# Benchtop NMR spectrometer with a tube-changing gantry

**Who and why**
- Chemistry and food laboratories want about a hundred samples measured overnight with nobody present.
- We are a specialist maker. Dealers deliver the machine, set it up and service it on site with hand tools.

**What it must do**
- Take a tube from its place, set it in the magnet and bring it back.
- Hold at least 100 samples and 10 references. Users fill batches of about 20 elsewhere and carry them in.
- Change one tube for another in at most 30 s, from any place.
- Carry 30 g.
- Drop nothing in a power cut, and break no tube by pressing it on an occupied place.

**What it must fit**
- Glass tubes 5 mm by 178 mm. Caps are 8 mm across and 14 mm high, with 12 mm of tube inside.
- Our 1.88 T magnet: 240 mm across, 160 mm high, 42 kg, held at 35 °C in rooms of 18 to 28 °C. The tube's bottom sits 19 mm under its mid-plane.
- Bench space: 1,500 mm wide, 900 mm deep, 1,400 mm high. At most 150 kg in all.
- Mains 230 V, at most 300 W for the spectrometer. The gantry runs from our outside supply, 36 V and 5 A.
- Ethernet to the user's computer.

**Loads and safety**
- IEC 61010-1. No driven part may press a person with more than 150 N.
- A hand leans on the moving head with 100 N, or on the edge of whatever holds the samples with 200 N.
- Transport jolts of 3 g with the magnet aboard.

**Volume and cost**
- 150 a year.
- Works cost without magnet, probe and radio electronics: at most €14,000.
- Tooling: at most €40,000 in total.

The designer's answer:

**Where the tubes wait**

1. *Six lift-out racks beside the spectrometer.* Five hold 24 samples each and one holds 12 references. A carousel over the magnet loses: one ring of 110 tubes at 16 mm pitch is 560 mm across, and it has to be loaded tube by tube.

2. *The racks hang from the gantry's beam.* Standing on the bench, they would shift against the gantry at every push, and the lower caps would need about 140 mm more Z stroke and head height. Hung in two holders, they share the beam's frame. A peg on each rack lets it seat one way only.

3. *Tubes hang by their caps.* Rack and magnet have the same 90° seat, 12 mm wide, over a 5.3 mm hole, so one gripping height suits both.

**A gantry that leaves the magnet alone**

4. *It stands on its own legs.* Bolted to the cabinet, the arm would shake the magnet. Two legs 748 mm apart straddle both cabinets. Two straps tie the feet to the plinths, and a third joins the plinths. The left one also holds its foot down when someone leans on the racks, which overhang the right leg.

5. *Clamps instead of drilled joints.* Legs and hangers grip a dovetail under the beam, so they can be placed anywhere along it. With 200 N on a holder's front corner, one hanger takes 200 × 153.5/137 = 224 N. Its front jaw is then lifted with 224 × 411/66 = 1.4 kN (about 0.9 kN nearer the middle). The 45° flanks double that to 2.8 kN at the M5 screw, which is tightened to 4.4 kN.

**Reach and speed**

6. *Travel.* X is 1,090 mm; the farthest tube lies 836 mm from the bore and the stop 839 mm. The 251 mm left of the bore serves no tube place. Y is 255 mm, of which 246 mm is used. Z is 385 mm: at the top a tube's foot clears the cabinet by 32 mm, and the racks need 191 mm below the zero position, where 200 mm is available.

7. *Toothed belts.* At 500 mm/s a screw of 10 mm lead turns at 3,000 rpm, and a 12 mm screw 1.1 m long whips at roughly 1,200. All axes use a 3:1 belt stage and a 20-tooth pulley, 60 mm a turn.

| | Motor | Rated force | Needed at 1.5 m/s² |
|---|---|---|---|
| X | 60 W | 33 N | 18 N for 6.4 kg |
| Y | 30 W | 16.5 N | 13 N for 5.9 kg |
| Z | 30 W | 16.5 N | 15.5 N for 1.19 kg |

   For X: 0.115 N m × 3 / 9.55 mm × 0.92 = 33 N. Friction is included in the need. Peak force is 48 N on X and 29 N on Y and Z.

8. *The X rail lies inside the beam.* Only a 7.5 mm neck and the flat cable come out, through an 11.5 mm slot that keeps a 12 mm finger out. With 100 N over the tool's axis at full reach, the neck bends with 100 × 0.39 = 39 N m, plus about 17 N m from the arm's weight. Over two tables 38.5 mm long together that gives 56,000 / 361 = 155 MPa in 6061-T6; with the hand on the head's front edge it is about 166 MPa, against a yield point of about 240 MPa.

**Holding glass without power**

9. *A sprung collet.* Motorised jaws need room between caps and a brake of their own. Three acetal fingers press the cap with 1.8 N each; at a friction of 0.2 they hold 1.1 N, against 0.3 N for 30 g. The 15 mm tool passes the neighbouring caps by 4.5 mm, and the guide for the feeler on its nose by 1.6 mm. A solenoid of 22 N pushes a cone between the fingers to open them, against an estimated 15 N.

10. *Z has a power-off brake* of 0.4 N m, 42 N at the belt, against 12 N of weight. It sits on the idler, so with a single Z belt a break would let the slide fall. Two 6 mm belts therefore run side by side on 12 mm pulleys, under one clamp, and either alone holds the slide on the brake. Both are cut from one length, so that they share the pull. A first break can pass unnoticed, so dealers check both belts at a yearly service and change them as a pair.

11. *Look, then feel.* A laser sensor checks each rack place before the descent, and a sprung feeler stops Z when the cap is seated. Near caps Z runs at 30 mm/s with at most 10 N. The glass buckles at π² × 63,000 × 15.4 / (4 × 166²) = 87 N.

**Keeping the magnet warm and still**

12. *Steel shield, rubber mounts, foam.* Magnet and shield weigh about 68 kg, so 3 g gives 2 kN. Rubber alone would let the sample guide strike the cover. Four snubbers stop the shield after 1 mm sideways and pass the load to four pillars. Foam 20 mm thick loses about 1 W/K, so 17 W at 18 °C; the heaters give 48 W.

**Making it at 150 a year**

- *Beam, arm, head, posts, their clamps and the rack bodies:* ten extruded profiles of our own in 6063, sawn and drilled. Legs and hangers share one. Rail seats are milled.
- *Drive housings, carriage, saddle, belt clamps:* milled 6061; the bearing bores, and the Y blocks' seats, are finished in one set-up.
- *Feet, holders, end caps:* laser-cut plate, drilled afterwards.
- *Cabinets:* laser-cut sheet, the sides and head cover bent on the brake. The bowed front and the domed top are vacuum-formed ABS; steel moulds for covers this size would take most of the tooling money. They need draft and one even wall. The console's front is routed from flame-retardant ABS.
- *Terminal shells, grip housing and lead guides:* nylon powder printing, without tools.
- *Shafts, collet, tool body:* turned.
- *Bought:* rails, motors, pulleys, belts, bearings, brake, solenoid, sensors, magnet, probe, electronics modules and mounts.

**Cables**

One flat cable rolls in the beam, crosses the carriage and rolls again in the arm. Thin flat leads roll in the head. No cable chain is needed. Ethernet enters at the console and runs on to the gantry.

**Assembly and service**

1. Join legs, brace and feet.
2. Build the beam with rail, carriage, X drive and boards. Tension the belt by its jack screw before the cover goes on.
3. Clamp on the beam and the rack holders, then add arm and head.
4. Build the cabinets aside. Lower the magnet on three eye bolts, then centre the snubbers. Slide both cabinets in between the legs from the front.
5. Turn the levelling pads until Z runs parallel to a rod in the bore, then tighten the straps. Drop in the racks, and fit terminal and guard.

Each belt clamp comes off alone for a new belt. The formed covers pull off by hand, with their pegs, out of rubber grommets.

**Check against the brief**

- *Places:* met, 120 samples and 12 references in batches of up to 24.
- *Change in 30 s:* to be tested. At the farthest place, 1.9 m of Z takes 7.6 s and two X runs 3.3 s; slow approaches, looks, ramps and gripping add about 7 s, so about 18 s.
- *30 g:* met by calculation for the collet, 1.1 N against 0.3 N. Not yet shown for the lift: Z's rated force is only 1 N above an estimated need, which must be measured before release.
- *Power cut:* to be tested. At rest the collet and the brake hold. If Z is running down, the brake stops its 1.19 kg with up to 42 − 12 = 30 N, at 25 m/s². That pulls a 30 g tube with 0.03 × 35 = 1.05 N, against the collet's 1.1 N. Friction and the motor, which then brakes into a resistor, can add to this, so a tube of 30 g may slip. It stays in the collet: even if Z stops dead from 250 mm/s, the 1.1 N slow the tube at 1.1/0.03 − 9.8 = 27 m/s², so it slips 0.25² / (2 × 27) = 1.2 mm, and 10 mm of its cap is gripped. At half the friction it slips 3.7 mm. If one Z belt breaks, the other still ties the slide to the brake.
- *Occupied place:* to be tested; a crash is estimated at under 30 N.
- *Space:* met, 1,292 mm wide over the guard's screws, 773 mm deep with the arm at its rear stop, 1,239 mm high with the pads fully out.
- *150 kg:* to be weighed. The budget is 122 kg; the pieces add up to an estimated 134 kg.
- *300 W:* to be tested. Full loads of 262 W need about 291 W at 90 % efficiency.
- *36 V, 5 A:* the gantry's input is fused for it; to be tested with all axes moving.
- *Ethernet:* met, by a jack in the console's rear.
- *35 °C:* to be tested.
- *150 N:* met for steady pressing, 48 N at most; impact to be tested. The remaining IEC 61010-1 tests are to be done. The clear guard only marks the working room and gives way to a push.
- *Hand loads:* the neck and jaws hold by calculation. The X blocks' rating for up to 60 N m of roll, and the Y blocks' for the same hand, are to be confirmed.
- *3 g:* to be tested. The sample guide is estimated to move 3.7 of its 4.5 mm.
- *Set-up with hand tools:* not met for the magnet cabinet, which needs a lift: can your dealers bring one? The rest is to be tried with a dealer.
- *Works cost and tooling:* not costed. Shared profiles, formed covers and printed small pieces serve it.

The thinnest margin in the drives is Z's rated force, 16.5 N against 15.5 N. The slide's mass and friction are estimates, to be measured with both belts fitted.

design.py (build123d, millimetres) builds the pieces and their assembly, and ends with product, the parts list, where each made piece names the folder of its shop programs. Its other words: bodies: what moves as one, the first standing still; joins: how the copies of a body hold; joints: a tree, each at 0 in the pose drawn; stops: copies that meet at the end of a range; couples: gears, screws, belts and cables; springs: their two ends; cables: drawn only; order: each copy with the way it comes from, and how far; show: about six seconds of the product at work; tube: a soft hose that may be pinched shut; bends: pressed aside as the other moves; yearly: how many are made in a year; spec: the ratings, loads, sizes and flows of such a product; aside: pushed off its place meanwhile; drives: what moves each axis; tools: tool points with their payload. Part 1 of 6:

FILE: design.py
"""Tube-changing gantry (X beam, Y arm, Z head, collet gripper) over a benchtop NMR spectrometer.

x = 0 at the beam's left end, y = 0 at its front face, z = 0 on the bench."""
import functools
import math

from build123d import *


X, Y, Z = Vector(1, 0, 0), Vector(0, 1, 0), Vector(0, 0, 1)

# ---- Threads and screws (ISO 261, ISO 273, ISO 4762, ISO 7380, ISO 10642) ----
PITCH = {2.5: 0.45, 3: 0.5, 4: 0.7, 5: 0.8, 6: 1, 8: 1.25}
TAP_DRILL = {2.5: 2.05, 3: 2.5, 4: 3.3, 5: 4.2, 6: 5, 8: 6.8}
CLEARANCE = {2.5: 2.9, 3: 3.4, 4: 4.5, 5: 5.5, 6: 6.6, 8: 9}
CAP_HEAD = {2.5: 4.5, 3: 5.5, 4: 7, 5: 8.5, 6: 10, 8: 13}
KEY = {2.5: 2, 3: 2.5, 4: 3, 5: 4, 6: 5, 8: 6}
NUT = {3: (5.5, 2.4, 4), 4: (7, 3.2, 5)}  # across flats, height, height with a nylon insert
CLINCH = {3: (4.2, 6.3, 1.5), 4: (5.4, 7.9, 2)}  # shank, body, height
DOWEL_D, DOWEL_FIT, DRILL_POINT, LEAD_IN = 4, 0.02, 118, 0.3  # an m6 dowel is pressed into a hole that much smaller, and slips into one that much larger

X_RANGE, Y_RANGE, Z_RANGE = (-251, 839), (-3, 252), (-200, 185)
GRIP_STROKE, FEELER_STROKE = 4, 5
TOOL_X, TOOL_Y = 272, -62  # the tool's axis, over the magnet's bore
BUFFER_D, BUFFER_H, OVERRUN = 8, 6, 3  # X squeezes a buffer by 3 at most, then the carriage meets the end cap, 5 short of the terminal

# ---- Beam ----
BEAM_L, BEAM_D, BEAM_H, BEAM_Z = 1205, 96, 90, 695
CAP_T = 5  # end caps of beam, arm and head
RIB_H, RIB_Y, RIB_W, RIB_RAKE = 7, 15, 16, 7  # the two halves of the dovetail under the beam
RIB_SCREW_Y = RIB_Y + 11
BEAM_FLOOR, BEAM_BACK, COVER_T = 4, 3, 2
SILL_W, SILL_H, LEDGE_T, SILL_SCREWS, SILL_PITCH = 11, 10, 6, 5, 250  # the cover's ledge is screwed down on the beam's sill
WALL_Y, WALL_T = 58, 5  # the wall that carries drive and boards
DECK_Z, SEAT_Z = (57, 63), 64  # top of the closed box, and the rail's seat on it
X_RAIL_Y, X_RAIL_L, X_BLOCK_PITCH = 72.5, 1190, 50
NECK_W, NECK_Y, NECK_GAP = 7.5, 76.5, 2  # the carriage's neck; its slot on top of the beam keeps a 12 mm finger out
TOP_SLOT = [NECK_Y + side * (NECK_W / 2 + NECK_GAP) for side in (-1, 1)]
BEAM_PORTS, COVER_PORT, PORT_BOSS = [(7, 6), (89, 6), (92, 86)], (6, 84), 2.6  # screw ports in the four corners, for the end caps: y, z
PANEL_X, PANEL_Z, PANEL_SIZE, PANEL_T = 750, 729, (140, 62), 2  # connector panel at the rear
PANEL_WINDOW, SOCKET_Y, WALL_HOLE, WALL_HOLE_Z = (112, 34), -3, 16, 721
PANEL_SOCKETS, PANEL_HOLE = {"stop": -42, "network": -14, "bus": 14, "supply": 42}, 16.2  # for a GX16 socket, or a 16 mm button to IEC 60947-5-1
TERMINAL_PORT_AT, GLAND_THREAD = (44, 20), (12, 1.5)  # in the right end cap: y, z
LEAD_GROMMET_D, KEY_HOLE = 8, 7  # holes for a lead, and for a screw and its key
SHELF_X, SHELF_W, SHELF_H, SHELF_TOP, SHELF_RAMP = (115, 535), 21.5, 42, 771, (12, 30)  # it carries the flat cable's upper run; ramp: length, angle
SHELF_STANDOFF, SHELF_SCREW_X, SHELF_SCREW_Z = 45, (140, 325, 520), 735
STRIP_SIZE, STRIP_X, STRIP_Z = (15, 12, 1.2), (150, 1110), 740.4  # the wear strip between the X belt's lower run and the boards: shelf, back, wall
STRIP_SCREWS, STRIP_PITCH, STRIP_SCREW_Z, STRIP_HOLE = 8, 130, 748, 4  # its holes leave room for the plastic to grow

# ---- Stand ----
POST_W, POST_D, POST_Y = 25, 70, BEAM_D / 2  # section of legs and hangers
POST_SIDE, POST_END, POST_PORT, POST_TAP = 3, 8, 15, 16  # walls, ports from the middle, their thread depth
LEG_X = (30.5, 778.5)
FOOT_W, FOOT_T, FOOT_Y = 32, 12, (-160, 152)
# The four outer pads are screwed up or down from above, by -1 to +3, until Z runs parallel to a gauge rod in the magnet's bore; then the middle ones are run down.
# A sixth of a turn tilts the gantry by 0.8 mrad forward or 0.3 sideways; the tube allows 2.7.
PAD_D, PAD_H, PAD_Y = 20, 3, (-142, 0, 128)
PAD_SOLE, PAD_STUD = 2, (8, 11)
BOND_Z = 35  # the stand's earthing screw, in the rear of each leg
CLAMP_W, CLAMP_T, JAW_T, JAW_RISE, JAW_SCREW_Z = 29, 12, 8, 5, 7
CLAMP_BEVEL = 3  # the jaws hook under it
POST_TOP = BEAM_Z - RIB_H - CLAMP_T
FOOT_TOP = PAD_H + FOOT_T
BRACE_H, BRACE_T, BRACE_Z, BRACE_PITCH = 80, 8, 583, 50
# Straps at the rear locate the gantry to the magnet, and hold its left foot down against the racks' overhang (105 N at most).
# They are tightened after levelling. Packing washers behind each foot, none to five, set the bore 3 ahead of Y's rear stop.
STRAP_HOLES, STRAP_W, STRAP_T, STRAP_Z = (0, 40, 56), 16, 3, 10  # a wide eye, then two screws that keep the strap from turning
STRAP_EYE, STRAP_WASHER, PACKING = 8, (12, 1), 3  # the eye gives 2 each way in x and z; washer: diameter, thickness
STRAP_AT = [(LEG_X[0], 1), (516, -1), (LEG_X[1], -1)]  # x of the eye, and the way to the two screws
STRAP_Y = FOOT_Y[1] + PACKING * STRAP_WASHER[1]

# ---- Holders and racks ----
HOLDER_X, HOLDER_W, HOLDER_T, HOLDER_FRONT, HOLDER_TOP = (897, 1068), 170, 15, -330, 318
HANGER_PITCH = 137
RACK_Y, RACK_PLAY, RACK_FIT = (-271, -179, -87), 0.5, 0.3  # play a side: of a rack in its holder, and of the top in its body
RACK_TOP_SIZE = (127.8, 85.5, 12)  # footprint of an ANSI/SLAS 1 microplate
RACK_SIZE, RACK_WALL, RACK_SPIGOT, RACK_FLOOR = (122, 80, 178), 2, 12, 3
RACK_RIM, RACK_FLOOR_SCREW = (8, 9), (42, 7)  # the floor's rim inside the body: width, height; its screws: x, height
RACK_LEAD, POCKET_LEAD, LEAD_ANGLE = 2.4, 1.7, 30  # heights of the lead-ins on floor and holder: a rack enters from 2.8 aside
RACK_RECESS, RACK_FLUTES = (36, 8), (33, 53, 1)  # finger recess under each end: width, height; flutes in the front: from, to, depth
RACK_PEG, RACK_PEG_AT, RACK_LUG_W, PEG_HOLE = 7, (71.5, 30), 11, 9  # a rack that is turned round stands on this peg, 12 too high
RACK_FOOT, RACK_FOOT_AT = (18, 5), (48, 27)
TUBE_D, TUBE_L, TUBE_HOLE, TUBE_PITCH = 5, 178, 5.3, 16  # 5 mm NMR tube, 7 inch
SAMPLE_GRID, REFERENCE_GRID = (6, 4), (4, 3)  # 5 x 24 + 12 = 132 places
TUBE_CAP_D, TUBE_CAP_H, GRIPPED, CAP_SEAT = 8, 14, 10, 12  # the cap centres in a 90 degree seat, alike in racks and magnet
TUBE_IN_CAP = TUBE_CAP_H - 2

# ---- Guard and terminal ----
GUARD_X, GUARD_Y, GUARD_Z, GUARD_H, GUARD_T, GUARD_R = (-18, 1268), (-360, 142), 628, 50, 4, 8
GUARD_SCREW_Y, BRACKET_T, BRACKET_H, WASHER_T = {"left": (102, 130), "right": (88, 134)}, 3, 48, 0.8
UNDER_BEAM_X = (1168, 1192)  # screws of the right bracket and of the cradle
TERMINAL_SIZE, TERMINAL_R, TERMINAL_WALL, TERMINAL_LEAN = (65, 164, 20), 6, 2, 17
TERMINAL_AT, TERMINAL_TAB, TERMINAL_TAB_X = (1228.5, -44, 703.5), (16, 3, 7), 17  # two tabs on its lower end
SCREEN_SIZE, SCREEN_Y = (50, 70), 36
KEY_SIZE, KEY_AT, WHEEL_D, WHEEL_Y = (20, 19), [(-15, -15), (15, -15)], 36, -44
KEY_PLAY = 0.5  # between a key and the shell, so that the shell never presses its switch
SHELL_SCREWS = [(x, y) for x in (-26, 26) for y in (-76.5, 76.5)]
CRADLE_W, CRADLE_SCREWS = 38, (25, 55)
TERMINAL_BOARD, TERMINAL_BOARD_AT = (56, 84), (0, -28, -13.6)
TERMINAL_BOARD_HOLES = [(x, y) for x in (-23, 23) for y in (-36, 30)]
BOOT_L, BOOT_D, BOOT_NECK, BOOT_HOLE = 25, 7, 6, 5.5  # the shells squeeze the boot's neck onto the lead

# ---- Belt drives, alike on all three axes; heights count from the wall that they stand on ----
LONG_BELT = dict(pitch=3, back=0.8, land=0.38, tooth=(0.9, 0.45, 1.1), groove=(1.05, 0.25))  # HTD 3M
SHORT_BELT = dict(pitch=2, back=0.38, land=0.25, tooth=(0.6, 0.3, 0.7), groove=(0.68, 0.12))  # GT2
AXIS_TEETH, WHEEL_TEETH, PINION_TEETH, SHORT_TEETH = 20, 48, 16, 80  # 60 mm a turn, 3:1
BELT_W = {"X": 12, "Y": 9, "Z": 6}
PULLEY_W, Z_BELTS = {**BELT_W, "Z": 12}, (-3.2, 3.2)  # Z has two belts side by side, this far from their pulleys' middle; if one breaks, the other holds the slide
SPAN = {"X": 1143, "Y": 309, "Z": 441}  # from pulley to idler
MOTOR_SPAN, X_MOTOR_ANGLE = 46.88, -45
MOTOR_D, MOTOR_L, MOTOR_SHAFT, MOTOR_PCD, MOTOR_PILOT = 40, {60: 29, 30: 22}, 5, 25, 12  # lengths by watts
BEARING_D, BEARING_W, BEARING_FLANGE, SHAFT_D, SHIM_T, FLAT = 15, 5, (17, 1.2), 6, 0.5, 0.5  # F696
STILT_H, HOUSING_T, MOTOR_PLATE, BELT_Z = 25, 12, 4, 10
STILT_ALONG, STILT_ACROSS, STILT_STUD, SCREW_SEAT = 18, 17, 5, 7
HOUSING_HALF, TAKE_UP, JACK_OFFSET = (24, 22), 1.5, 7
HOUSING_TOP = STILT_H + HOUSING_T
INNER_HUB = STILT_H - BEARING_FLANGE[1] - SHIM_T
END_PLAY, SHOULDER_D, SHAFT_FIT = 0.1, 8, 0.02  # the shaft's shoulder holds the bearings that much further apart than the housing is thick
OUTER_HUB = HOUSING_TOP + END_PLAY + BEARING_FLANGE[1] + SHIM_T
BEARING_SEATS = [(INNER_HUB + SHIM_T, INNER_HUB + SHIM_T + BEARING_W), (OUTER_HUB - SHIM_T - BEARING_W, OUTER_HUB - SHIM_T)]
INNER_SCREW, OUTER_SCREW = INNER_HUB - 2.7, OUTER_HUB + 12  # the pulleys' set screws
SHAFT_START, SHAFT_END, IDLER_END, SHAFT_CHAMFER = 3, 53.5, 41, 0.5
BRAKE_D, BRAKE_H, BRAKE_PCD = 28, 15, 23
LAND_R = AXIS_TEETH * LONG_BELT["pitch"] / (2 * math.pi) - LONG_BELT["land"]
BELT_CLAMP_L, BELT_CLAMP_Y, BELT_CLAMP_T, BELT_CLAMP_SCREW = 24, (-6.5, 13.5), 5, (7, 9.5)
BELT_GROOVE, BELT_BED = (2.1, 1.2), 1.1  # the bed is 0.08 less deep than the belt's back is thick
BELT_REACH = {"X": 22, "Y": 22, "Z": 25}  # from the belt's middle line to the part that it moves
SENSOR_SIZE, SENSOR_AT = (22, 7, 7.4), 35
WHEEL_FLANGE = (35, 1)
HOOD_PLAY, HOOD_WALL, HOOD_H, HOOD_END = 1, 1.5, 17, 65  # a wall round Z's short belt keeps the slide's leads off it
HOOD_SCREWS, HOOD_EAR = [(-19, -16), (-19, 16)], (3.5, 2.5)  # ear: radius, thickness

# Miniature profile rails: width, height, hole pitch, counterbore depth, height over the block, gap under it,
# block width, block length, steel length, block holes along and across, their depth
RAILS = {15: (15, 10, 40, 4.5, 16, 4, 32, 42.1, 26.7, 20, 25, 4),
         12: (12, 8, 25, 4.5, 13, 3, 27, 34.7, 21.7, 15, 20, 3.5),
         9: (9, 6.5, 20, 3.5, 10, 2, 20, 28.9, 18.9, 10, 15, 3)}

# ---- X carriage and Y arm but for the arm's cover ----
CARRIAGE_X, CARRIAGE_ENDS, CARRIAGE_REAR, CARRIAGE_T, CARRIAGE_SEAT, NECK_H = 309, (-47, 46), 88.5, 5, 3, 10  # seat: under its screws' heads and the flat cable
TABLE_X, TABLE_Y, TABLE_Z = [(269.5, 290), (327.5, 345.5)], (65, 101), (11.5, 19)  # over the beam, the neck widens to two tables for the saddle
X_PULLEY, X_BELT_Z, X_CLAMP_X = 30, 753, 307.5
SADDLE_T, SADDLE_BRIDGE, SADDLE_SEAT, SADDLE_TAB = 15, 10, 6, 4  # its wings, its bridge under the rail, the seats of the Y blocks, the underside of the cable's tab
SADDLE_ENDS, SADDLE_HALF, SADDLE_PAD, SADDLE_TAB_END, SADDLE_TAB_Y = (4, 147), 15, (39.5, 49), 241, (103, 115)  # pad: fronts of the belt spacer's pad and of the bridge
SADDLE_SCREWS, SADDLE_DOWEL_AT = [(x, y) for x in (274.5, 335) for y in (70, 96)], [(284, 85), (334, 85)]
Y_RAIL_X, Y_RAIL_Y, Y_RAIL_L, Y_BLOCK_Y = 310, 200, 390, (30, 120)
HEAD_BACK = -5  # y of the face between head and arm
ARM_X, ARM_Z, ARM_L = (236, 349), (787, 846), 415
SPINE_W, SPINE_WALLS = 34, (5, 2.5, 6, 5)  # left, right, bottom, top
SPINE_PORTS = [(-7.5, 5.5), (10.5, 5.5), (-1, 33)]
SPINE_FLANK, HEAD_DOWEL_Z, HEAD_DOWEL_L = (0.5, 6, 8), (3, 36), 10  # the milled flank that the head's two dowels lie against: depth, length, run-out radius
SPINE_NOTCH = (8, 28)  # for the head's lead: width, length
Y_PULLEY, Y_BELT_Z, Y_CLAMP_Y = 331, 818, 53.5

# ---- Head; x and y count from the tool's axis, but x of the lead's duct and of Z's rail and belt from the beam's left end ----
HEAD_Z, HEAD_H, HEAD_HALF, HEAD_FRONT, WING_X, WING_FRONT, SHEET_T = 689, 547, 36, -39, 77, -6, 1.5
WINDOW_H, WINDOW_RIGHT, WINDOW_BACK, WINDOW_T = 228, 29, 39, 2
BACKBONE_T, BACKBONE_RIB, COVER_PLAY = 5, (9, 14), 0.4
SPOT_FACE = (10.5, 1)  # under the heads of the screws into the arm: diameter, depth
GUIDE_X, GUIDE_Y, GUIDE_H, GUIDE_SCREWS = (-32, 54), (4, 54), 37, [(33.5, 46), (33.5, 12)]
PLACE_SENSOR_AT, PLACE_SENSOR_SIZE, PLACE_SENSOR_R, PLACE_SENSOR_PLAY = (45, 23), (12, 32, 22), 3, 0.1  # it lies in the slide guide, and looks down at the racks
PLACE_WINDOW, PLACE_BEAM_Y, PLACE_LEAD_Y = (8, 28), 13, 12  # its window, and y of its beam and of its lead
HEAD_LEAD_D, DUCT_AT, DUCT_W, DUCT_BORE = 4.5, (326, 827), 7, 5  # the head's lead, and its duct midway between Z's belt clamp and the belt's other run: x, z
DUCT_REACH, DUCT_BEND, DUCT_RISE, DUCT_EAR = 32, 14, 22, (3.5, 12)  # of the lead's middle line; ear: thickness, length
LEAD_CLIP, FIXED_CLIP_Z, SLIDE_CLIP_Z, LOOP_Z = (10, 9, 2.5), 967, 345, 846  # clamps at both ends of the slide's flat leads, and the bottom of their loop
CLIP_POST, CLIP_BLADE, CLIP_POST_PITCH = (8, 38, 4), (2.5, 14, 39), 28  # foot and blade of the fixed clamp's post
Z_RAIL_X, Z_RAIL_Z, Z_RAIL_L, Z_BLOCK_Z = 280, 960, 520, (914.5, 1020)
Z_BELT_X, Z_PULLEY, Z_CLAMP_Z = 324, 1162, 947.5
TUBE_SENSOR_AT, TUBE_SENSOR_SIZE, TUBE_SENSOR_FOOT, TUBE_SENSOR_HOLES = (31, 0.5), (10, 8, 9), (27, 3), (14.5, 23.5)  # it sees the glass when Z is up

# ---- Z slide and gripper; heights count from the slide's lower end ----
SLIDE_Z, SLIDE_L, SLIDE_HALF, SLIDE_Y, SLIDE_WEB, SLIDE_WALL = 660, 380, 27, (-4, 42), 3.5, 2
SLIDE_PORT, SLIDE_REAR_PORT = 23, 38.5  # four screw ports for the collar: x, and y of the rear pair
SLIDE_HOLES, SLIDE_SLOT = [(27, 150), (27, 166), (27, 195)], (15, 90, 90, 10)  # in the side walls: y, z; slot y, z, length, width
JACK_HOLE, JACK_HOLE_AT = 10, -120  # at this Z a key reaches the Y belt's jack screw through the slide
COLLAR_T, COLLAR_FRONT, COLLAR_R, COLLAR_LOCK_Z = 22, -22, 14, -8
COLLAR_GROOVE = (-12, 0.6, 0.4)  # height, width, depth
BLOCK_RIBS, BLOCK_RIB_Y, BLOCK_RIB_Z = (10, 2, 0.5), 15, (-8, 0, 8, 16)  # flutes in the tool block's left side: length, width, depth
BLOCK_T, BLOCK_HALF, BLOCK_BACK, BLOCK_TAB, BLOCK_SCREWS = 26, 16, 24, (6, 20, 14), [(-10, 16), (10, 16)]
FEELER_AT, BLOCK_DOWEL = (8, -8), (-8, -8)  # the feeler stands between four tubes
TOOL_D, TOOL_NECK, TOOL_SPIGOT, TOOL_STEPS = 15, 12, 12, (31, 47, 87)  # neck's start, its end and the nose, under the block
TOOL_CHAMBER, TOOL_GUIDE, TOOL_MOUTH = (8, 27), (5.1, 49), (13, 59)  # bores: diameter, and their end under the block
COLLET_NOSE, COLLET_D, COLLET_PLAY, COLLET_SLIT = 2, 11, 0.06, (1.6, 29)  # slit: width, length
COLLET_GROOVE = (9.4, 35, 2.6)  # for the screw that keeps it: diameter, height, width
COLLET_MOUTH, COLLET_LEAD, COLLET_GRIP = 7.2, 0.7, (7.7, GRIPPED + 2)  # grip: bore and depth, 2 more than the cap takes
COLLET_BORE, COLLET_THROAT = 7.4, (6.4, 14.5, 16)  # throat: bore, foot and top of its ramp
SPREADER_D, SPREADER_NOSE, SPREADER_STEM = 7.1, 16, (5, 16)  # its nose at rest, over the collet's tip
SPREADER_CONE, SPREADER_KEY = (6.3, 7.5), (3, 3, 3.1)  # cone: tip, angle a side; hexagon socket: across flats, depth, drill
ROD_D, ROD_ENTRY, GRIP_SPRING, FEELER_SPRING = 3, 8, (7, 0.7, 30), (5.6, 0.4, 19)  # springs: outside, wire, fitted length
FEELER_D, FEELER_PIN = 6, (4, 45, 7, 3)  # pin: shoulder, its length, head, head height
FEELER_LEAD, SENSOR_REACH = 5.5, 2  # its tip under the collet's; the gap at which its sensor switches, which a set screw adjusts
SEATED = (CAP_SEAT - TUBE_CAP_D) / 2  # how deep a cap lies in its seat
FELT = FEELER_LEAD + GRIPPED - TUBE_CAP_H + SEATED  # how far the feeler is then pushed in
FEELER_GUIDE_H, FEELER_GUIDE_WALL = 6, 1.5
GRIP_Z, GRIP_HALF, GRIP_FRONT = (125, 141, 207, 265), (9, 16, 18.5, 26), -18  # nose, taper, shelf and hood of the grip housing
GRIP_SCREWS = [(-9, 161), (9, 161), (9, 183)]
ACTUATOR_D, ACTUATOR_H, ACTUATOR_EARS, PLUNGER_D, PLUNGER_L, FEELER_SENSOR_L = 30, 40, (15, 11.5), 6, 22, 27
TOOL_Z = SLIDE_Z - COLLAR_T - BLOCK_T
TIP_Z = TOOL_Z - TOOL_STEPS[2] - COLLET_NOSE
COLLET_L = TOOL_Z - TOOL_GUIDE[1] - TIP_Z

# ---- Boards ----
BOARD_T, BOARD_CORNER, ENCODER_LUG = 1.6, 2, 5.6
DRIVE_BOARD, DRIVE_BOARD_HOLES = (140, 40), [(-65, 0), (65, 0)]
DRIVE_PLUGS = {"motor": (-48, 15), "sensor": (-58, -15), "brake": (18, -15), "tube": (31, -15), "in": (63, -12.5), "ribbon": (30, 15), "slide": (55, 15)}
MAIN_BOARD, MAIN_BOARD_HOLES = (160, 40), [(x, y) for x in (-75, 75) for y in (-13, 13)]
MAIN_PLUGS = {"drives": (-73, 0), "stop": (-22, -15), "terminal": (20, -15), "supply": (73, 0), "bus": (36, -15), "network": (60, 15)}
POWER_PLUG_REACH, POWER_PLUG_Z, POWER_PLUG_PEG = (6, 17), 4, (3, 1.74)  # they lie flat and face off a board's end; socket's mouth and plug's end; peg: diameter and place, all from their middle
TERMINAL_PLUGS = {"lead": (0, -38), "display": (0, 36)}
JUNCTION_BOARD, JUNCTION_BOARD_HOLES, JUNCTION_CLIP = (80, 32), [(-35, 0), (35, 0)], (-16, -10)
JUNCTION_PLUGS = {"ribbon": (-16, 6), "sensor": (5, -8), "motor": (14, 8), "head": (21, -8)}
BEAM_BOARD_X, BEAM_BOARD_Z, ARM_BOARD_Y, HEAD_BOARD_Z = (415, 630), 720, 254, 1045
BEAM_STANDOFF, LONG_STANDOFF = 6, 30

# ---- Magnet cabinet; origin under the bore, on the plinth ----
PLINTH_TOP, PLINTH_T, PLINTH_INSET, CABINET_FOOT_D = 25, 20, 3, 36
CABINET_HALF, CABINET_BOW, CABINET_H, DOME_R = 220, 12, 481, 1860
FRONT_SEAM, TOP_SEAM, SEAM = -197, 445, 1
FORMED_WALL, FORMED_DRAFT, FORMED_R = 2.5, 3, 3  # draft and edge radius of the formed covers
PANEL_SHEET, FLANGE, FLANGE_HOLE = 2, 22, 12
SIDE_L = CABINET_HALF - PANEL_SHEET - FRONT_SEAM
SIDE_SCREWS = (100, 150)  # along the top and bottom flanges, and up the upright ones, from their middles
HATCH_SIZE, HATCH_Y, HATCH_SCREWS, HATCH_T = (132, 96), -6, [(y, z) for y in (-60, 60) for z in (-4, 20)], 1.5
HATCH_SLOT = (3, 12)  # a slot follows the hatch's top and turns down at both corners: width, drop
LAMP_SIZE, LAMP_Z = (30, 8, 2), 463
FIXING_BLOCK, TAPE_T = (17, 12, 30), 1.1  # foam tape takes up the scatter of the formed wall
PEG_INSET, PEG_GROMMET, GROMMET_LIP, GROMMET_TAIL = 13, 10, 2, 2.5  # the formed covers push on, and pull off, on four pegs each, which stand in rubber grommets
PEG_NECK, PEG_BEAD, PEG_NOSE, PEG_LAND, PEG_RAMPS = 7, 8, 6, 0.5, (40, 15)  # ramps: out, in
PEG_SHOULDER = -PANEL_SHEET - GROMMET_TAIL
PEG_CREST = PEG_SHOULDER - round((PEG_BEAD - PEG_NECK) / 2 / math.tan(math.radians(PEG_RAMPS[0])), 1)
PEG_TIP = PEG_CREST - PEG_LAND - round((PEG_BEAD - PEG_NOSE) / 2 / math.tan(math.radians(PEG_RAMPS[1])), 1)
CABINET_FOOT_AT, PILLAR_AT, PILLAR_SIZE, PILLAR_H, MOUNT_SIZE = 175, 135, (60, 30), 220, (30, 20)
# A snubber stands beside each mount and touches nothing in use. In a jolt of 3 g (2 kN) the four stop the magnet after 1 sideways and 1.2 up or down;
# with its tilt and the pillars' give, the sample guide then moves 3.7 of its 4.5 in the top cover.
SNUBBER_AT, SNUBBER_D, SNUBBER_COLLAR, SNUBBER_WASHER = -30, 14, 22, (24, 2)
SNUBBER_PLAY, SNUBBER_GAPS = 1, (1.8, 0.6)  # sideways; under and over the shield's base, before the mounts settle by 0.6
LIFTING_HOLES = (200, 3)  # in the shield's lid, for M8 eye bolts to DIN 580, which come out before the foam goes on: circle, count
SHIELD_D, SHIELD_WALL, SHIELD_H, SHIELD_PLATE, SHIELD_BASE = 273, 10, 168, 12, 320
MAGNET_D, MAGNET_H, MAGNET_BOLTS, PROBE_D, PROBE_SCREWS = 240, 160, 70, 30, 23
FOAM_T, FOAM_HOLE, HEATER_HOLE, HEATER_AT = 20, 16, 12, (50, 0)  # the insulation round the shield, and the way of the heater's lead
PROBE_BORE, PROBE_PILOT, PROBE_THREAD = 5.6, (16, 13), (14, 1, 24)  # the sample guide is centred by the probe's own mouth: pilot and thread, with their depths
SAMPLE_DEPTH, PROBE_FLOOR = 19, 23  # of a seated tube's bottom, and of the probe's bore, under the magnet's mid-plane
SAMPLE_GUIDE_D, SAMPLE_GUIDE_PLAY, FUNNEL = 24, 4.5, (7, 30)  # funnel under the cap's seat: mouth, included angle
SAMPLE_GUIDE_BORE, SPANNER_HOLES = (6, 35), (4, 5, 52)  # its wider bore, from that far down; holes for a pin spanner: diameter, depth, height
SHIELD_Z = PILLAR_H + MOUNT_SIZE[1] + SHIELD_PLATE
SAMPLE_GUIDE_TOP = SHIELD_Z + MAGNET_H / 2 - SAMPLE_DEPTH + TUBE_L - TUBE_IN_CAP + SEATED
SNUBBER_SEAT, SNUBBER_H = MOUNT_SIZE[1] - SNUBBER_GAPS[0], MOUNT_SIZE[1] + SHIELD_PLATE + SNUBBER_GAPS[1]

# ---- Console; origin in the middle of its plinth's top ----
CONSOLE_X, CONSOLE_W, CONSOLE_FRONT, CONSOLE_H, FASCIA_T, FASCIA_R = 625, 250, -155, 352, 15, 6
CONSOLE_BACK = TOOL_Y + CABINET_HALF - PANEL_SHEET
CONSOLE_L = CONSOLE_BACK - CONSOLE_FRONT - FASCIA_T
GAUGE_FOOT, GAUGE_TICK, GAUGE_FILL = 137, (28, 1, 0.3), 40  # the tube's bottom, and the tick that it is filled to: 19 under to 21 over the magnet's centre
GAUGE_LEDGE = GAUGE_FOOT + TUBE_L - TUBE_IN_CAP  # a cap that is pushed home stands here
GAUGE = [(43, 121, 3), (18, GAUGE_LEDGE, 10), (12, GAUGE_LEDGE - 10, 5), (6.5, GAUGE_FOOT, 8)]  # groove, cap's seat, step and tube's slot: width, foot, depth
STOP_AT, STOP_POCKET = (-90, 305), (26, 10)  # the stop button faces the operator between magnet and racks; the room for its nut
SERVICE_HATCH, SERVICE_SCREWS = (38, 43), [(-13, 37), (13, 37)]
CONSOLE_SCREWS, CONSOLE_FOOT_AT = (100, 130), (90, 120)
FASCIA_SCREW_Z, DRIVER_HOLE = 100, 8  # the fascia's screws are driven through the sides' rear flanges
VENT_SIZE, VENT_PITCH, VENT_GRID, VENT_Y = (3, 60), (7, 80), (10, 3), -85  # air inlets in the sides; the plinth is closed, as a fire enclosure's floor
UNITS = {"Radio-frequency unit": (-57, (80, 220, 230)), "Shim driver": (12, (44, 220, 190)), "Thermostat": (51, (20, 170, 100)), "Power supply": (82, (30, 215, 115))}  # x, size
FUSES_AT, FUSES_SIZE, FUSES_SCREW, CONSOLE_JACKS = (68, 270), (36, 64, 28), 26, [(-88, 262), (-62, 262)]  # jacks: to the computer, to the gantry
UNIT_SCREW_Y, FAN_AT, FAN_SIZE, FAN_PITCH, INLET_AT, INLET_CUT = 75, (0, 290), (80, 25), 71.5, (77, 170), (27.5, 47.5)
CONSOLE_PORT, CABINET_PORT, GROMMET_D = (-80, 60), (170, 60), 16
LINKS_AT = [(848, 200), (856, 215)]  # x and y at which the cables to the beam rise
EARTH_AT, LID_EARTH_AT, EARTH_STUD = [(70, 105), (92, 105)], (0, -20), (4, 10)  # flush studs; in sides and lid their seats are masked from the paint
TOOTHED_T, TAG_T, TAG_L, TAG_BARREL = 0.5, 1.6, 14, 4.2

# ---- Where the assemblies stand ----
BEAM = Pos(0, 0, BEAM_Z)
CARRIAGE = Pos(CARRIAGE_X, X_RAIL_Y, BEAM_Z + SEAT_Z + RAILS[15][4])
SADDLE = Pos(Y_RAIL_X, X_RAIL_Y, BEAM_Z + BEAM_H + 1)
TABLE_TOP = CARRIAGE.position.Z + TABLE_Z[1]
ARM = Pos(Y_RAIL_X, HEAD_BACK, SADDLE.position.Z + SADDLE_SEAT + RAILS[12][4])
HEAD = Pos(TOOL_X, TOOL_Y, HEAD_Z)
SLIDE = Pos(TOOL_X, TOOL_Y, SLIDE_Z)
TOOL = Pos(TOOL_X, TOOL_Y, TOOL_Z)
TIP = Pos(TOOL_X, TOOL_Y, TIP_Z)
CABINET = Pos(TOOL_X, TOOL_Y, PLINTH_TOP)
CONSOLE = Pos(CONSOLE_X, CONSOLE_BACK - CONSOLE_L / 2, PLINTH_TOP)
TERMINAL = Pos(*TERMINAL_AT) * Rot(90 - TERMINAL_LEAN, 0, 0)
SPINE_H = ARM_Z[1] - COVER_T - ARM.position.Z
HEAD_REAR = HEAD_BACK - TOOL_Y
BACKBONE_FACE = HEAD_BACK - BACKBONE_T
SPINE_FACE = Y_RAIL_X - SPINE_W / 2


def frame(origin, x, z):
    return Location(Plane(origin, x_dir=x, z_dir=z))


def facing(point, way):
    return Location(Plane(point, z_dir=way))


def points(place, spots):
    """Spots of an assembly, in the product's coordinates."""
    return [(place * Pos(*spot)).position for spot in spots]


def within(place, spots):
    """Points of the product, in an assembly's coordinates."""
    return [(place.inverse() * Pos(*spot)).position for spot in spots]


def pairs(a, b):
    return [(i * a, j * b) for i in (-1, 1) for j in (-1, 1)]


def ring(d, count, start=0):
    return [(d / 2 * math.cos(a), d / 2 * math.sin(a)) for a in (math.radians(start + k * 360 / count) for k in range(count))]


def rail_holes(size, length):
    pitch = RAILS[size][2]
    count = int((length - 10) // pitch) + 1
    return [(k - (count - 1) / 2) * pitch for k in range(count)]


POST_X = [*LEG_X, *(x + side * HANGER_PITCH / 2 for x in HOLDER_X for side in (-1, 1))]
RACKS = [Pos(x, y, HOLDER_TOP) for x in HOLDER_X for y in RACK_Y]
DRIVE = {"X": frame((X_PULLEY, WALL_Y, X_BELT_Z), X, -Y),
         "Y": frame((SPINE_FACE, Y_PULLEY, Y_BELT_Z), Y, -X),
         "Z": frame((Z_BELT_X, BACKBONE_FACE, Z_PULLEY), Z, -Y)}
IDLER = {"X": DRIVE["X"] * Pos(SPAN["X"], 0), "Y": DRIVE["Y"] * Pos(-SPAN["Y"], 0) * Rot(0, 0, 180), "Z": DRIVE["Z"] * Pos(-SPAN["Z"], 0) * Rot(0, 0, 180)}
STAGE = {axis: place * Rot(0, 0, X_MOTOR_ANGLE * (axis == "X")) for axis, place in DRIVE.items()}  # x runs from the pulley's shaft to the motor's
MOTOR = {axis: place * Pos(MOTOR_SPAN, 0) for axis, place in STAGE.items()}
HOME_SENSOR = {"X": DRIVE["X"] * Pos(SENSOR_AT, 0), "Y": IDLER["Y"] * Pos(-SENSOR_AT, 0), "Z": DRIVE["Z"] * Pos(-SENSOR_AT, 0)}
SHAFTS = {f"{axis} {unit}": places[axis] for axis in "XYZ" for unit, places in (("drive", DRIVE), ("idler", IDLER))}
STILTS = {unit: [place * Pos(x, y) for x, y in ((-STILT_ALONG, 0), (STILT_ALONG, 0), (0, side * STILT_ACROSS))] for (unit, place), side in zip(SHAFTS.items(), (-1, -1, -1, 1, 1, -1))}
BELT_CLAMP = {"X": frame((X_CLAMP_X, WALL_Y - BELT_Z, X_BELT_Z + LAND_R), -X, Z),
              "Y": frame((SPINE_FACE - BELT_Z, Y_CLAMP_Y, Y_BELT_Z - LAND_R), -Y, -Z),
              "Z": frame((Z_BELT_X - LAND_R, BACKBONE_FACE - BELT_Z, Z_CLAMP_Z), -Z, -X)}
RAIL = {"X": Pos(BEAM_L / 2, X_RAIL_Y, BEAM_Z + SEAT_Z), "Y": frame((Y_RAIL_X, Y_RAIL_Y, ARM.position.Z), Y, -Z), "Z": frame((Z_RAIL_X, BACKBONE_FACE, Z_RAIL_Z), Z, -Y)}
RAIL_SIZE = {"X": (15, X_RAIL_L), "Y": (12, Y_RAIL_L), "Z": (9, Z_RAIL_L)}
RUNNERS = {"X": [RAIL["X"] * Pos(CARRIAGE_X - BEAM_L / 2 + side * X_BLOCK_PITCH / 2, 0) for side in (-1, 1)],
           "Y": [RAIL["Y"] * Pos(y - Y_RAIL_Y, 0) for y in Y_BLOCK_Y], "Z": [RAIL["Z"] * Pos(z - Z_RAIL_Z, 0) for z in Z_BLOCK_Z]}
XY_BOARD, CONTROLLER = (frame((x, WALL_Y - BEAM_STANDOFF, BEAM_BOARD_Z), X, -Y) for x in BEAM_BOARD_X)
Z_BOARD = frame((Z_BELT_X, BACKBONE_FACE - LONG_STANDOFF, HEAD_BOARD_Z), -Z, -Y)
BEAM_STANDOFFS = [board * Pos(x, y, -BEAM_STANDOFF) for board, holes in ((XY_BOARD, DRIVE_BOARD_HOLES), (CONTROLLER, MAIN_BOARD_HOLES)) for x, y in holes]
JUNCTION = frame((SPINE_FACE - LONG_STANDOFF, ARM_BOARD_Y, Y_BELT_Z), Y, -X)
ARM_STANDOFFS = [JUNCTION * Pos(x, y, -LONG_STANDOFF) for x, y in JUNCTION_BOARD_HOLES]
HEAD_STANDOFFS = [Z_BOARD * Pos(x, y, -LONG_STANDOFF) for x, y in DRIVE_BOARD_HOLES]
PANEL = frame((PANEL_X, BEAM_D, PANEL_Z), -X, Y)
SOCKETS = {name: PANEL * Pos(x, SOCKET_Y, PANEL_T) for name, x in PANEL_SOCKETS.items()}
SHELF = Pos(0, WALL_Y - SHELF_STANDOFF - SHEET_T, SHELF_TOP)
SHELF_STANDOFFS = [frame((x, WALL_Y, SHELF_SCREW_Z), X, -Y) for x in SHELF_SCREW_X]
TUBE_SENSOR = HEAD * Pos(*TUBE_SENSOR_AT, CAP_T)
SIDE_MID = FRONT_SEAM + SIDE_L / 2
CABINET_SIDES = [CABINET * frame((side * CABINET_HALF, SIDE_MID, TOP_SEAM / 2), -side * Y, -side * X) for side in (-1, 1)]
CONSOLE_SIDES = [CONSOLE * frame((side * CONSOLE_W / 2, 0, (CONSOLE_H - PANEL_SHEET) / 2), Y, -side * X) for side in (-1, 1)]
CABINET_REAR = CABINET * frame((0, CABINET_HALF, 0), X, -Y)
CONSOLE_REAR = CONSOLE * frame((0, CONSOLE_L / 2 + PANEL_SHEET, 0), X, -Y)
FASCIA = CONSOLE * frame((0, -CONSOLE_L / 2 - FASCIA_T, 0), X, -Y)
HATCH = CABINET * frame((-CABINET_HALF, HATCH_Y, HATCH_SIZE[1] / 2 + SEAM), -Y, -X)
SHIELD = CABINET * Pos(0, 0, SHIELD_Z)
CABINET_SCREW_X, CONSOLE_SCREW_X = CABINET_HALF - FLANGE_HOLE, CONSOLE_W / 2 - FLANGE_HOLE
FRONT_BLOCKS = [CABINET * frame((side * (CABINET_HALF - PEG_INSET), FRONT_SEAM, TOP_SEAM / 2 + up * SIDE_SCREWS[1]), side * X, -Y) for side, up in pairs(1, 1)]
TOP_BLOCKS = [CABINET * frame((side * (CABINET_HALF - PEG_INSET), SIDE_MID + y, TOP_SEAM), side * X, Z) for side, y in pairs(1, SIDE_SCREWS[0])]
STRAPS = [frame((x, STRAP_Y, STRAP_Z), way * X, Y) for x, way in STRAP_AT]
PILLARS = [CABINET * Pos(x, y) * Rot(0, 0, math.degrees(math.atan2(y, x))) for x, y in pairs(PILLAR_AT, PILLAR_AT)]  # x runs outward
SNUBBERS = [pillar * Pos(SNUBBER_AT, 0, PILLAR_H) for pillar in PILLARS]
STRIP = Pos(STRIP_X[0], WALL_Y, STRIP_Z)
HOOD = DRIVE["Z"] * Pos(0, 0, HOUSING_TOP)
DUCT = Pos(DUCT_AT[0], BACKBONE_FACE, DUCT_AT[1])
LEAD_POST = frame((TOOL_X + WING_X - SHEET_T - BACKBONE_RIB[0] / 2, HEAD_BACK - BACKBONE_RIB[1], FIXED_CLIP_Z), X, -Y)
HEAD_DOWELS = [ARM * facing((SPINE_W / 2 - SPINE_FLANK[0] + DOWEL_D / 2, -BACKBONE_T, z), Y) for z in HEAD_DOWEL_Z]
CLAMP_SCREW_Z = POST_TOP + JAW_SCREW_Z
HEAD_PORTS = [(x, HEAD_REAR - BACKBONE_RIB[1] / 2) for x in (SHEET_T - HEAD_HALF + BACKBONE_RIB[0] / 2, WING_X - SHEET_T - BACKBONE_RIB[0] / 2)]


# ---- Screws: kind, thread, length, the body that carries them, and the places of their heads (z points out of the work) ----
# Set screws, the push rod, the feeler's pin and all screws of rails, drives, carriage, arm and slide take medium threadlocker; it is not listed as a join
def toward(way, spots, place=Pos()):
    return [place * facing(spot, way) for spot in spots]


def rail_screws(axis):
    size, length = RAIL_SIZE[axis]
    return [RAIL[axis] * Pos(x, 0, RAILS[size][1] - RAILS[size][3]) for x in rail_holes(size, length)]


def runner_screws(axis, grip):
    rail = RAILS[RAIL_SIZE[axis][0]]
    return [runner * Pos(x, y, rail[4] + grip) for runner in RUNNERS[axis] for x, y in pairs(rail[9] / 2, rail[10] / 2)]


BELT_CLAMP_HOLES = [(side * BELT_CLAMP_SCREW[0], BELT_CLAMP_SCREW[1]) for side in (-1, 1)]


def spacer_screws(axis, grip):
    return toward(Z, [(x, y, BELT_REACH[axis] - LAND_R + grip) for x, y in BELT_CLAMP_HOLES], BELT_CLAMP[axis])


def post_ports(xs, z):
    return [(x, POST_Y + side * POST_PORT, z) for x in xs for side in (-1, 1)]


def radial(place, r, z):
    return place * facing((r, 0, z), X)


CAP, BUTTON, SUNK, GRUB, TAPPING = "Cap screw", "Button screw", "Countersunk screw", "Set screw", "Tapping screw"
SCREWS = {
    "feet": (SUNK, 6, 25, "frame", toward(-Z, post_ports(LEG_X, PAD_H))),
    "leg clamps": (SUNK, 6, 25, "frame", toward(Z, post_ports(LEG_X, POST_TOP + CLAMP_T))),
    "hanger clamps": (SUNK, 6, 25, "frame", toward(Z, post_ports(POST_X[2:], POST_TOP + CLAMP_T))),
    "holders": (SUNK, 6, 25, "frame", toward(-Z, post_ports(POST_X[2:], HOLDER_TOP - HOLDER_T))),
    "front jaws": (CAP, 5, 12, "frame", toward(-Y, [(x, RIB_Y - JAW_T / 2, CLAMP_SCREW_Z) for x in POST_X])),
    "rear jaws": (CAP, 5, 12, "frame", toward(Y, [(x, BEAM_D - RIB_Y + JAW_T / 2, CLAMP_SCREW_Z) for x in POST_X])),
    "brace": (CAP, 6, 16, "frame", toward(Y, [(x, POST_Y + POST_D / 2 + BRACE_T, BRACE_Z + side * BRACE_PITCH / 2) for x in LEG_X for side in (-1, 1)])),
    "straps": (CAP, 4, 12, "frame", [strap * Pos(x, 0, STRAP_T) for strap in STRAPS for x in STRAP_HOLES[1:]]),
    "strap eyes": (CAP, 4, 16, "frame", [strap * Pos(0, 0, STRAP_T + STRAP_WASHER[1]) for strap in STRAPS]),
    "bond": (BUTTON, 4, 8, "frame", toward(Y, [(x, POST_Y + POST_D / 2 + TOOTHED_T, BOND_Z) for x in LEG_X])),
    "left bracket": (BUTTON, 4, 10, "frame", toward(Y, [(LEG_X[0], POST_Y + POST_D / 2 + BRACKET_T, GUARD_Z + BRACKET_H * k / 4) for k in (1, 3)])),
    "right bracket": (BUTTON, 4, 10, "frame", toward(-Z, [(x, BEAM_D - RIB_SCREW_Y, BEAM_Z - RIB_H - BRACKET_T) for x in UNDER_BEAM_X])),
    "cradle": (BUTTON, 4, 10, "frame", toward(-Z, [(x, RIB_SCREW_Y, BEAM_Z - RIB_H - BRACKET_T) for x in UNDER_BEAM_X])),
    "guard left": (BUTTON, 4, 14, "frame", toward(-X, [(GUARD_X[0] - WASHER_T, y, GUARD_Z + BRACKET_H / 2) for y in GUARD_SCREW_Y["left"]])),
    "guard right": (BUTTON, 4, 14, "frame", toward(X, [(GUARD_X[1] + WASHER_T, y, GUARD_Z + BRACKET_H / 2) for y in GUARD_SCREW_Y["right"]])),
    "x rail": (CAP, 3, 10, "frame", rail_screws("X")),
    "y rail": (CAP, 3, 8, "arm", rail_screws("Y")),
    "z rail": (CAP, 3, 8, "arm", rail_screws("Z")),
    "x runners": (CAP, 3, 6, "carriage", runner_screws("X", CARRIAGE_SEAT)),
    "y runners": (CAP, 3, 6, "carriage", runner_screws("Y", 3)),
    "z runners": (CAP, 3, 6, "slide", runner_screws("Z", SLIDE_WEB)),
    "x spacer": (CAP, 3, 8, "carriage", spacer_screws("X", CARRIAGE_SEAT)),
    "y spacer": (CAP, 3, 10, "carriage", spacer_screws("Y", 5)),
    "z spacer": (CAP, 3, 8, "slide", spacer_screws("Z", SLIDE_WALL)),
    "left cap": (SUNK, 3, 12, "frame", toward(-X, [(0, y, z) for y, z in (*BEAM_PORTS, COVER_PORT)], BEAM)),
    "right cap": (SUNK, 3, 12, "frame", toward(X, [(BEAM_L, y, z) for y, z in (*BEAM_PORTS, COVER_PORT)], BEAM)),
    "sill": (SUNK, 3, 16, "frame", toward(-Z, [(BEAM_L / 2 + (k - (SILL_SCREWS - 1) / 2) * SILL_PITCH, (COVER_T + SILL_W) / 2, 0) for k in range(SILL_SCREWS)], BEAM)),
    "shelf": (CAP, 3, 6, "frame", [place * Pos(0, 0, SHELF_STANDOFF + SHEET_T) for place in SHELF_STANDOFFS]),
    "strip": (BUTTON, 3, 6, "frame", toward(-Y, [(sum(STRIP_X) / 2 + (k - (STRIP_SCREWS - 1) / 2) * STRIP_PITCH, WALL_Y - STRIP_SIZE[2], STRIP_SCREW_Z) for k in range(STRIP_SCREWS)])),
    "panel": (BUTTON, 3, 6, "frame", toward(Z, [(x, y, PANEL_T) for x in (6 - PANEL_SIZE[0] / 2, PANEL_SIZE[0] / 2 - 6) for y in (-18, 14)], PANEL)),
    "beam boards": (CAP, 3, 6, "frame", [place * Pos(0, 0, BEAM_STANDOFF + BOARD_T) for place in BEAM_STANDOFFS]),
    "head board": (CAP, 3, 6, "arm", [place * Pos(0, 0, LONG_STANDOFF + BOARD_T) for place in HEAD_STANDOFFS]),
    "arm board": (CAP, 3, 6, "arm", [place * Pos(0, 0, LONG_STANDOFF + BOARD_T) for place in ARM_STANDOFFS]),
    "saddle": (CAP, 4, 14, "carriage", toward(Z, [(x, y, SADDLE.position.Z + SADDLE_T) for x, y in SADDLE_SCREWS])),  # two rows: 0.9 kN each with a hand on the head at full reach
    "tube sensor": (CAP, 3, 6, "arm", toward(Z, [(x, 0, TUBE_SENSOR_FOOT[1]) for x in TUBE_SENSOR_HOLES], TUBE_SENSOR)),
    "backbone": (BUTTON, 5, 16, "arm", toward(-Y, [(x, SPOT_FACE[1] - BACKBONE_T, z) for x, z in SPINE_PORTS], ARM)),
    "duct": (CAP, 3, 8, "arm", toward(-Y, [(0, -DUCT_EAR[0], DUCT_RISE + DUCT_EAR[1] / 2)], DUCT)),
    "lead post": (CAP, 3, 10, "arm", toward(Z, [(0, side * CLIP_POST_PITCH / 2, CLIP_POST[2]) for side in (-1, 1)], LEAD_POST)),
    "hood": (BUTTON, 3, 8, "arm", toward(Z, [(x, y, HOOD_EAR[1]) for x, y in HOOD_SCREWS], HOOD)),
    "arm cap": (SUNK, 5, 16, "arm", toward(Y, [(x, ARM_L, z) for x, z in SPINE_PORTS], ARM)),
    "arm cover": (BUTTON, 3, 6, "arm", toward(Z, [(10, y, SPINE_H + COVER_T) for y in (40, 205, 370)], ARM)),
    "head floor": (SUNK, 3, 12, "arm", toward(-Z, [(x, y, 0) for x, y in HEAD_PORTS], HEAD)),
    "head cap": (SUNK, 3, 12, "arm", toward(Z, [(x, y, HEAD_H) for x, y in HEAD_PORTS], HEAD)),
    "head cover": (BUTTON, 3, 6, "arm", toward(X, [(WING_X, HEAD_REAR - 9, z) for z in (36, 273, 510)], HEAD)),
    "slide guide": (CAP, 4, 35, "arm", toward(-Z, [(x, y, CAP_T - 35) for x, y in GUIDE_SCREWS], HEAD)),
    "brake": (CAP, 2.5, 16, "arm", toward(Z, [(x, y, HOUSING_TOP + BRAKE_H - 3.5) for x, y in ring(BRAKE_PCD, 2, 135)], IDLER["Z"])),
    "collar": (CAP, 3, 25, "slide", toward(-Z, [(side * SLIDE_PORT, 0, 5 - COLLAR_T) for side in (-1, 1)], SLIDE)),
    "collar rear": (CAP, 3, 30, "slide", toward(-Z, [(side * SLIDE_PORT, SLIDE_REAR_PORT, -COLLAR_T) for side in (-1, 1)], SLIDE)),
    "tool block": (CAP, 3, 30, "slide", toward(Z, [(x, y, 0) for x, y in BLOCK_SCREWS], SLIDE)),
    "collar locks": (GRUB, 3, 10, "slide", toward(-Y, [(x, y - DOWEL_D / 2 - 10, COLLAR_LOCK_Z) for x, y in (BLOCK_DOWEL, FEELER_AT)], SLIDE)),
    "tool lock": (GRUB, 4, 8, "slide", [radial(TOOL, TOOL_SPIGOT / 2 + 8, BLOCK_T / 2)]),
    "collet lock": (GRUB, 2.5, 3, "slide", toward(Y, [(0, COLLET_GROOVE[0] / 2 + 3, COLLET_GROOVE[1])], TIP)),
    "grip housing": (CAP, 3, 8, "slide", toward(-Y, [(x, SLIDE_Y[1] - SLIDE_WEB - 4, z) for x, z in GRIP_SCREWS], SLIDE)),
    "actuator": (TAPPING, 2.9, 9.5, "slide", toward(Z, [(side * ACTUATOR_EARS[0], side * ACTUATOR_EARS[1], GRIP_Z[2] + 1.5) for side in (-1, 1)], SLIDE)),
    "terminal board": (TAPPING, 2.2, 6.5, "frame", toward(Z, [(x, y, BOARD_T) for x, y in TERMINAL_BOARD_HOLES], TERMINAL * Pos(*TERMINAL_BOARD_AT))),
    "terminal shells": (TAPPING, 2.2, 9.5, "frame", toward(-Z, [(x, y, -TERMINAL_SIZE[2] / 2 - 3) for x, y in SHELL_SCREWS], TERMINAL)),
    "terminal": (TAPPING, 2.9, 9.5, "frame", toward(-Z, [(0, y, -TERMINAL_SIZE[2] - BRACKET_T) for y in CRADLE_SCREWS], TERMINAL)),
    "pillars": (SUNK, 8, 35, "frame", [pillar * facing((x, 0, -PLINTH_T), -Z) for pillar in PILLARS for x in (0, SNUBBER_AT)]),
    "snubbers": (CAP, 8, 50, "frame", [snubber * Pos(0, 0, SNUBBER_H + SNUBBER_WASHER[1]) for snubber in SNUBBERS]),
    "front pegs": (CAP, 3, 20, "frame", [block * facing((0, 0, PEG_TIP), -Z) for block in FRONT_BLOCKS]),
    "top pegs": (CAP, 3, 20, "frame", [block * facing((0, 0, PEG_TIP), -Z) for block in TOP_BLOCKS]),
    "mounts": (CAP, 8, 20, "frame", toward(Z, [(x, y, 0) for x, y in pairs(PILLAR_AT, PILLAR_AT)], SHIELD)),
    "magnet": (CAP, 8, 25, "frame", toward(-Z, [(x, y, -SHIELD_PLATE) for x, y in pairs(MAGNET_BOLTS, MAGNET_BOLTS)], SHIELD)),
    "shield base": (CAP, 5, 20, "frame", toward(-Z, [(x, y, -SHIELD_PLATE) for x, y in ring(SHIELD_D - SHIELD_WALL, 4)], SHIELD)),
    "shield lid": (CAP, 5, 20, "frame", toward(Z, [(x, y, SHIELD_H + SHIELD_PLATE) for x, y in ring(SHIELD_D - SHIELD_WALL, 4)], SHIELD)),
    "probe": (CAP, 4, 12, "frame", toward(-Z, [(side * PROBE_SCREWS, 0, -SHIELD_PLATE - 4) for side in (-1, 1)], SHIELD)),

    "cabinet sides": (SUNK, 4, 25, "frame", toward(-Z, [(x, SIDE_MID + y, -PLINTH_T) for x, y in pairs(CABINET_SCREW_X, SIDE_SCREWS[0])], CABINET)),
    "cabinet rear": (BUTTON, 4, 8, "frame", toward(-Z, [(x, TOP_SEAM / 2 + z, 0) for x, z in pairs(CABINET_SCREW_X, SIDE_SCREWS[1])], CABINET_REAR)),
    "hatch": (BUTTON, 3, 6, "frame", toward(Z, [(y, z, HATCH_T) for y, z in HATCH_SCREWS], HATCH)),
    "console sides": (SUNK, 4, 25, "frame", toward(-Z, [(x, y, -PLINTH_T) for x, y in pairs(CONSOLE_SCREW_X, CONSOLE_SCREWS[0])], CONSOLE)),
    "fascia": (CAP, 4, 10, "frame", toward(-Z, [(x, (CONSOLE_H - PANEL_SHEET) / 2 + z, -FASCIA_T - PANEL_SHEET) for x, z in pairs(CONSOLE_SCREW_X, FASCIA_SCREW_Z)], FASCIA)),
    "console rear": (BUTTON, 4, 8, "frame", toward(-Z, [(x, (CONSOLE_H - PANEL_SHEET) / 2 + z, 0) for x, z in pairs(CONSOLE_SCREW_X, CONSOLE_SCREWS[1])], CONSOLE_REAR)),
    "console lid": (BUTTON, 4, 8, "frame", toward(Z, [(x, y, CONSOLE_H) for x, y in pairs(CONSOLE_SCREW_X, CONSOLE_SCREWS[0])], CONSOLE)),
    "service hatch": (BUTTON, 3, 8, "frame", toward(Z, [(x, z, 0) for x, z in SERVICE_SCREWS], FASCIA)),
    "units": (SUNK, 4, 25, "frame", toward(-Z, [(x, side * UNIT_SCREW_Y, -PLINTH_T) for x, _ in UNITS.values() for side in (-1, 1)], CONSOLE)),
    "fuses": (BUTTON, 4, 8, "frame", toward(-Z, [(FUSES_AT[0], FUSES_AT[1] + side * FUSES_SCREW, 0) for side in (-1, 1)], CONSOLE_REAR)),
    "fan": (BUTTON, 4, 10, "frame", toward(-Z, [(FAN_AT[0] + x, FAN_AT[1] + z, 0) for x, z in pairs(FAN_PITCH / 2, FAN_PITCH / 2)], CONSOLE_REAR)),
}
for axis, body, moved in (("X", "frame", "carriage"), ("Y", "arm", "carriage"), ("Z", "arm", "slide")):
    SCREWS[f"{axis} belt"] = (SUNK, 3, 10, moved, toward(-Z, [(x, y, -BELT_CLAMP_T) for x, y in BELT_CLAMP_HOLES], BELT_CLAMP[axis]))
    for unit in ("drive", "idler"):
        SCREWS[f"{axis} {unit}"] = (CAP, 3, 12, body, [stilt * Pos(0, 0, STILT_H + SCREW_SEAT) for stilt in STILTS[f"{axis} {unit}"]])
    SCREWS[f"{axis} motor"] = (BUTTON, 3, 8, body, toward(Z, [(x, y, HOUSING_TOP) for x, y in ring(MOTOR_PCD, 4)], MOTOR[axis]))
    SCREWS[f"{axis} jack"] = (SUNK, 4, 16, body, toward(X, [(HOUSING_HALF[0] + 2 * TAKE_UP + CAP_T, JACK_OFFSET, STILT_H + HOUSING_T / 2)], IDLER[axis]))
    SCREWS[f"{axis} sensor"] = (CAP, 3, 12, body, [HOME_SENSOR[axis] * Pos(0, 0, SENSOR_SIZE[2])])
    SCREWS[f"{axis} pulley"] = (GRUB, 3, 4, f"{axis} shaft", [radial(DRIVE[axis], SHAFT_D / 2 - FLAT + 4, INNER_SCREW)])
    SCREWS[f"{axis} wheel"] = (GRUB, 3, 4, f"{axis} shaft", [radial(DRIVE[axis], SHAFT_D / 2 - FLAT + 4, OUTER_SCREW)])
    SCREWS[f"{axis} pinion"] = (GRUB, 3, 4, f"{axis} rotor", [radial(MOTOR[axis], MOTOR_SHAFT / 2 - FLAT + 4, OUTER_SCREW)])
    SCREWS[f"{axis} idler pulley"] = (GRUB, 3, 4, f"{axis} idler", [radial(IDLER[axis], SHAFT_D / 2 - FLAT + 4, INNER_SCREW)])
for k, rack in enumerate(RACKS, 1):
    for side, way in (("left", -X), ("right", X)):
        SCREWS[f"rack {k} {side}"] = (SUNK, 2.5, 8, "frame", toward(way, [way * RACK_SIZE[0] / 2 - Z * RACK_SPIGOT / 2], rack))
    for side, way in (("front", -Y), ("rear", Y)):
        SCREWS[f"rack {k} {side}"] = (SUNK, 2.5, 8, "frame", toward(way, [way * RACK_SIZE[1] / 2 + Vector(end * RACK_FLOOR_SCREW[0], 0, RACK_FLOOR_SCREW[1] - RACK_SIZE[2]) for end in (-1, 1)], rack))


def heads(*keys):
    return [place for key in keys for place in SCREWS[key][4]]


def under(place, depth, spots):
    """Mouths of holes in the piece that stands at place: depth under each spot, and pointing into the work."""
    mouths = [Plane(place.inverse() * spot * Pos(0, 0, -depth)) for spot in spots]
    return [(mouth.origin, -mouth.z_dir) for mouth in mouths]


def into(way, spots):
    return [(Vector(spot), way) for spot in spots]


# ---- Features ----
HOLES = []  # the holes of the pieces built so far, as the hole table of a drawing


def outline(corners):
    """A face from corners (u, v) or (u, v, radius)."""
    spots, arcs = [Vector(*corner[:2]) for corner in corners], []
    for k, corner in enumerate(corners):
        here = spots[k]
        back, on = (spots[k - 1] - here).normalized(), (spots[(k + 1) % len(spots)] - here).normalized()
        radius, half = corner[2] if len(corner) > 2 else 0, math.radians(back.get_angle(on)) / 2
        cut = radius / math.tan(half)
        arcs.append((here + back * cut, here + (back + on).normalized() * (radius / math.sin(half) - radius) if radius else None, here + on * cut))
    edges = []
    for k, (start, middle, end) in enumerate(arcs):
        if (start - arcs[k - 1][2]).length > 1e-6:
            edges.append(Edge.make_line(arcs[k - 1][2], start))
        if middle is not None:
            edges.append(Edge.make_three_point_arc(start, middle, end))
    face = Face(Wire(edges))
    return face if face.normal_at().Z > 0 else -face


def oblong(us, vs, radius=0):
    return outline([(us[0], vs[0], radius), (us[1], vs[0], radius), (us[1], vs[1], radius), (us[0], vs[1], radius)])


def centred(size, radius=0, at=(0, 0)):
    return oblong((at[0] - size[0] / 2, at[0] + size[0] / 2), (at[1] - size[1] / 2, at[1] + size[1] / 2), radius)


def disc(d, at=(0, 0)):
    return Pos(*at) * Face(Wire.make_circle(d / 2))


def bent(path, t, radius):
    """The section of a bent sheet: path is one of its faces, and the sheet lies to the left."""
    spots = [Vector(*spot) for spot in path]
    lefts = [Z.cross((b - a).normalized()) for a, b in zip(spots, spots[1:])]
    near, far = [], []
    for spot, a, b in zip(spots, [lefts[0], *lefts], [*lefts, lefts[-1]]):
        turn, other = a.cross(b).Z, spot + (a + b) * (t / (1 + a.dot(b)))
        near.append((spot.X, spot.Y, 0 if abs(turn) < 1e-6 else radius + t * (turn > 0)))
        far.append((other.X, other.Y, 0 if abs(turn) < 1e-6 else radius + t * (turn < 0)))
    return outline(near + far[::-1])


SECTION = {"X": Plane.YZ, "Y": Plane((0, 0, 0), x_dir=(1, 0, 0), z_dir=(0, -1, 0)), "Z": Plane.XY}


def prism(sketch, start, end, along="Z", mode=Mode.ADD):
    """Extrudes a sketch from start to end. Along X it is drawn in y and z, along Y in x and z."""
    way = {"X": X, "Y": Y, "Z": Z}[along]
    for face in sketch.faces():
        extrude(Pos(way * start) * (SECTION[along] * face), amount=end - start, dir=way, mode=mode)


def pocket(sketch, start, end, along="Z"):
    prism(sketch, start, end, along, Mode.SUBTRACT)


def turned(profile, mode=Mode.ADD):
    """Revolves corners (radius, z) about Z."""
    revolve(Plane.XZ * outline(profile), Axis.Z, mode=mode)
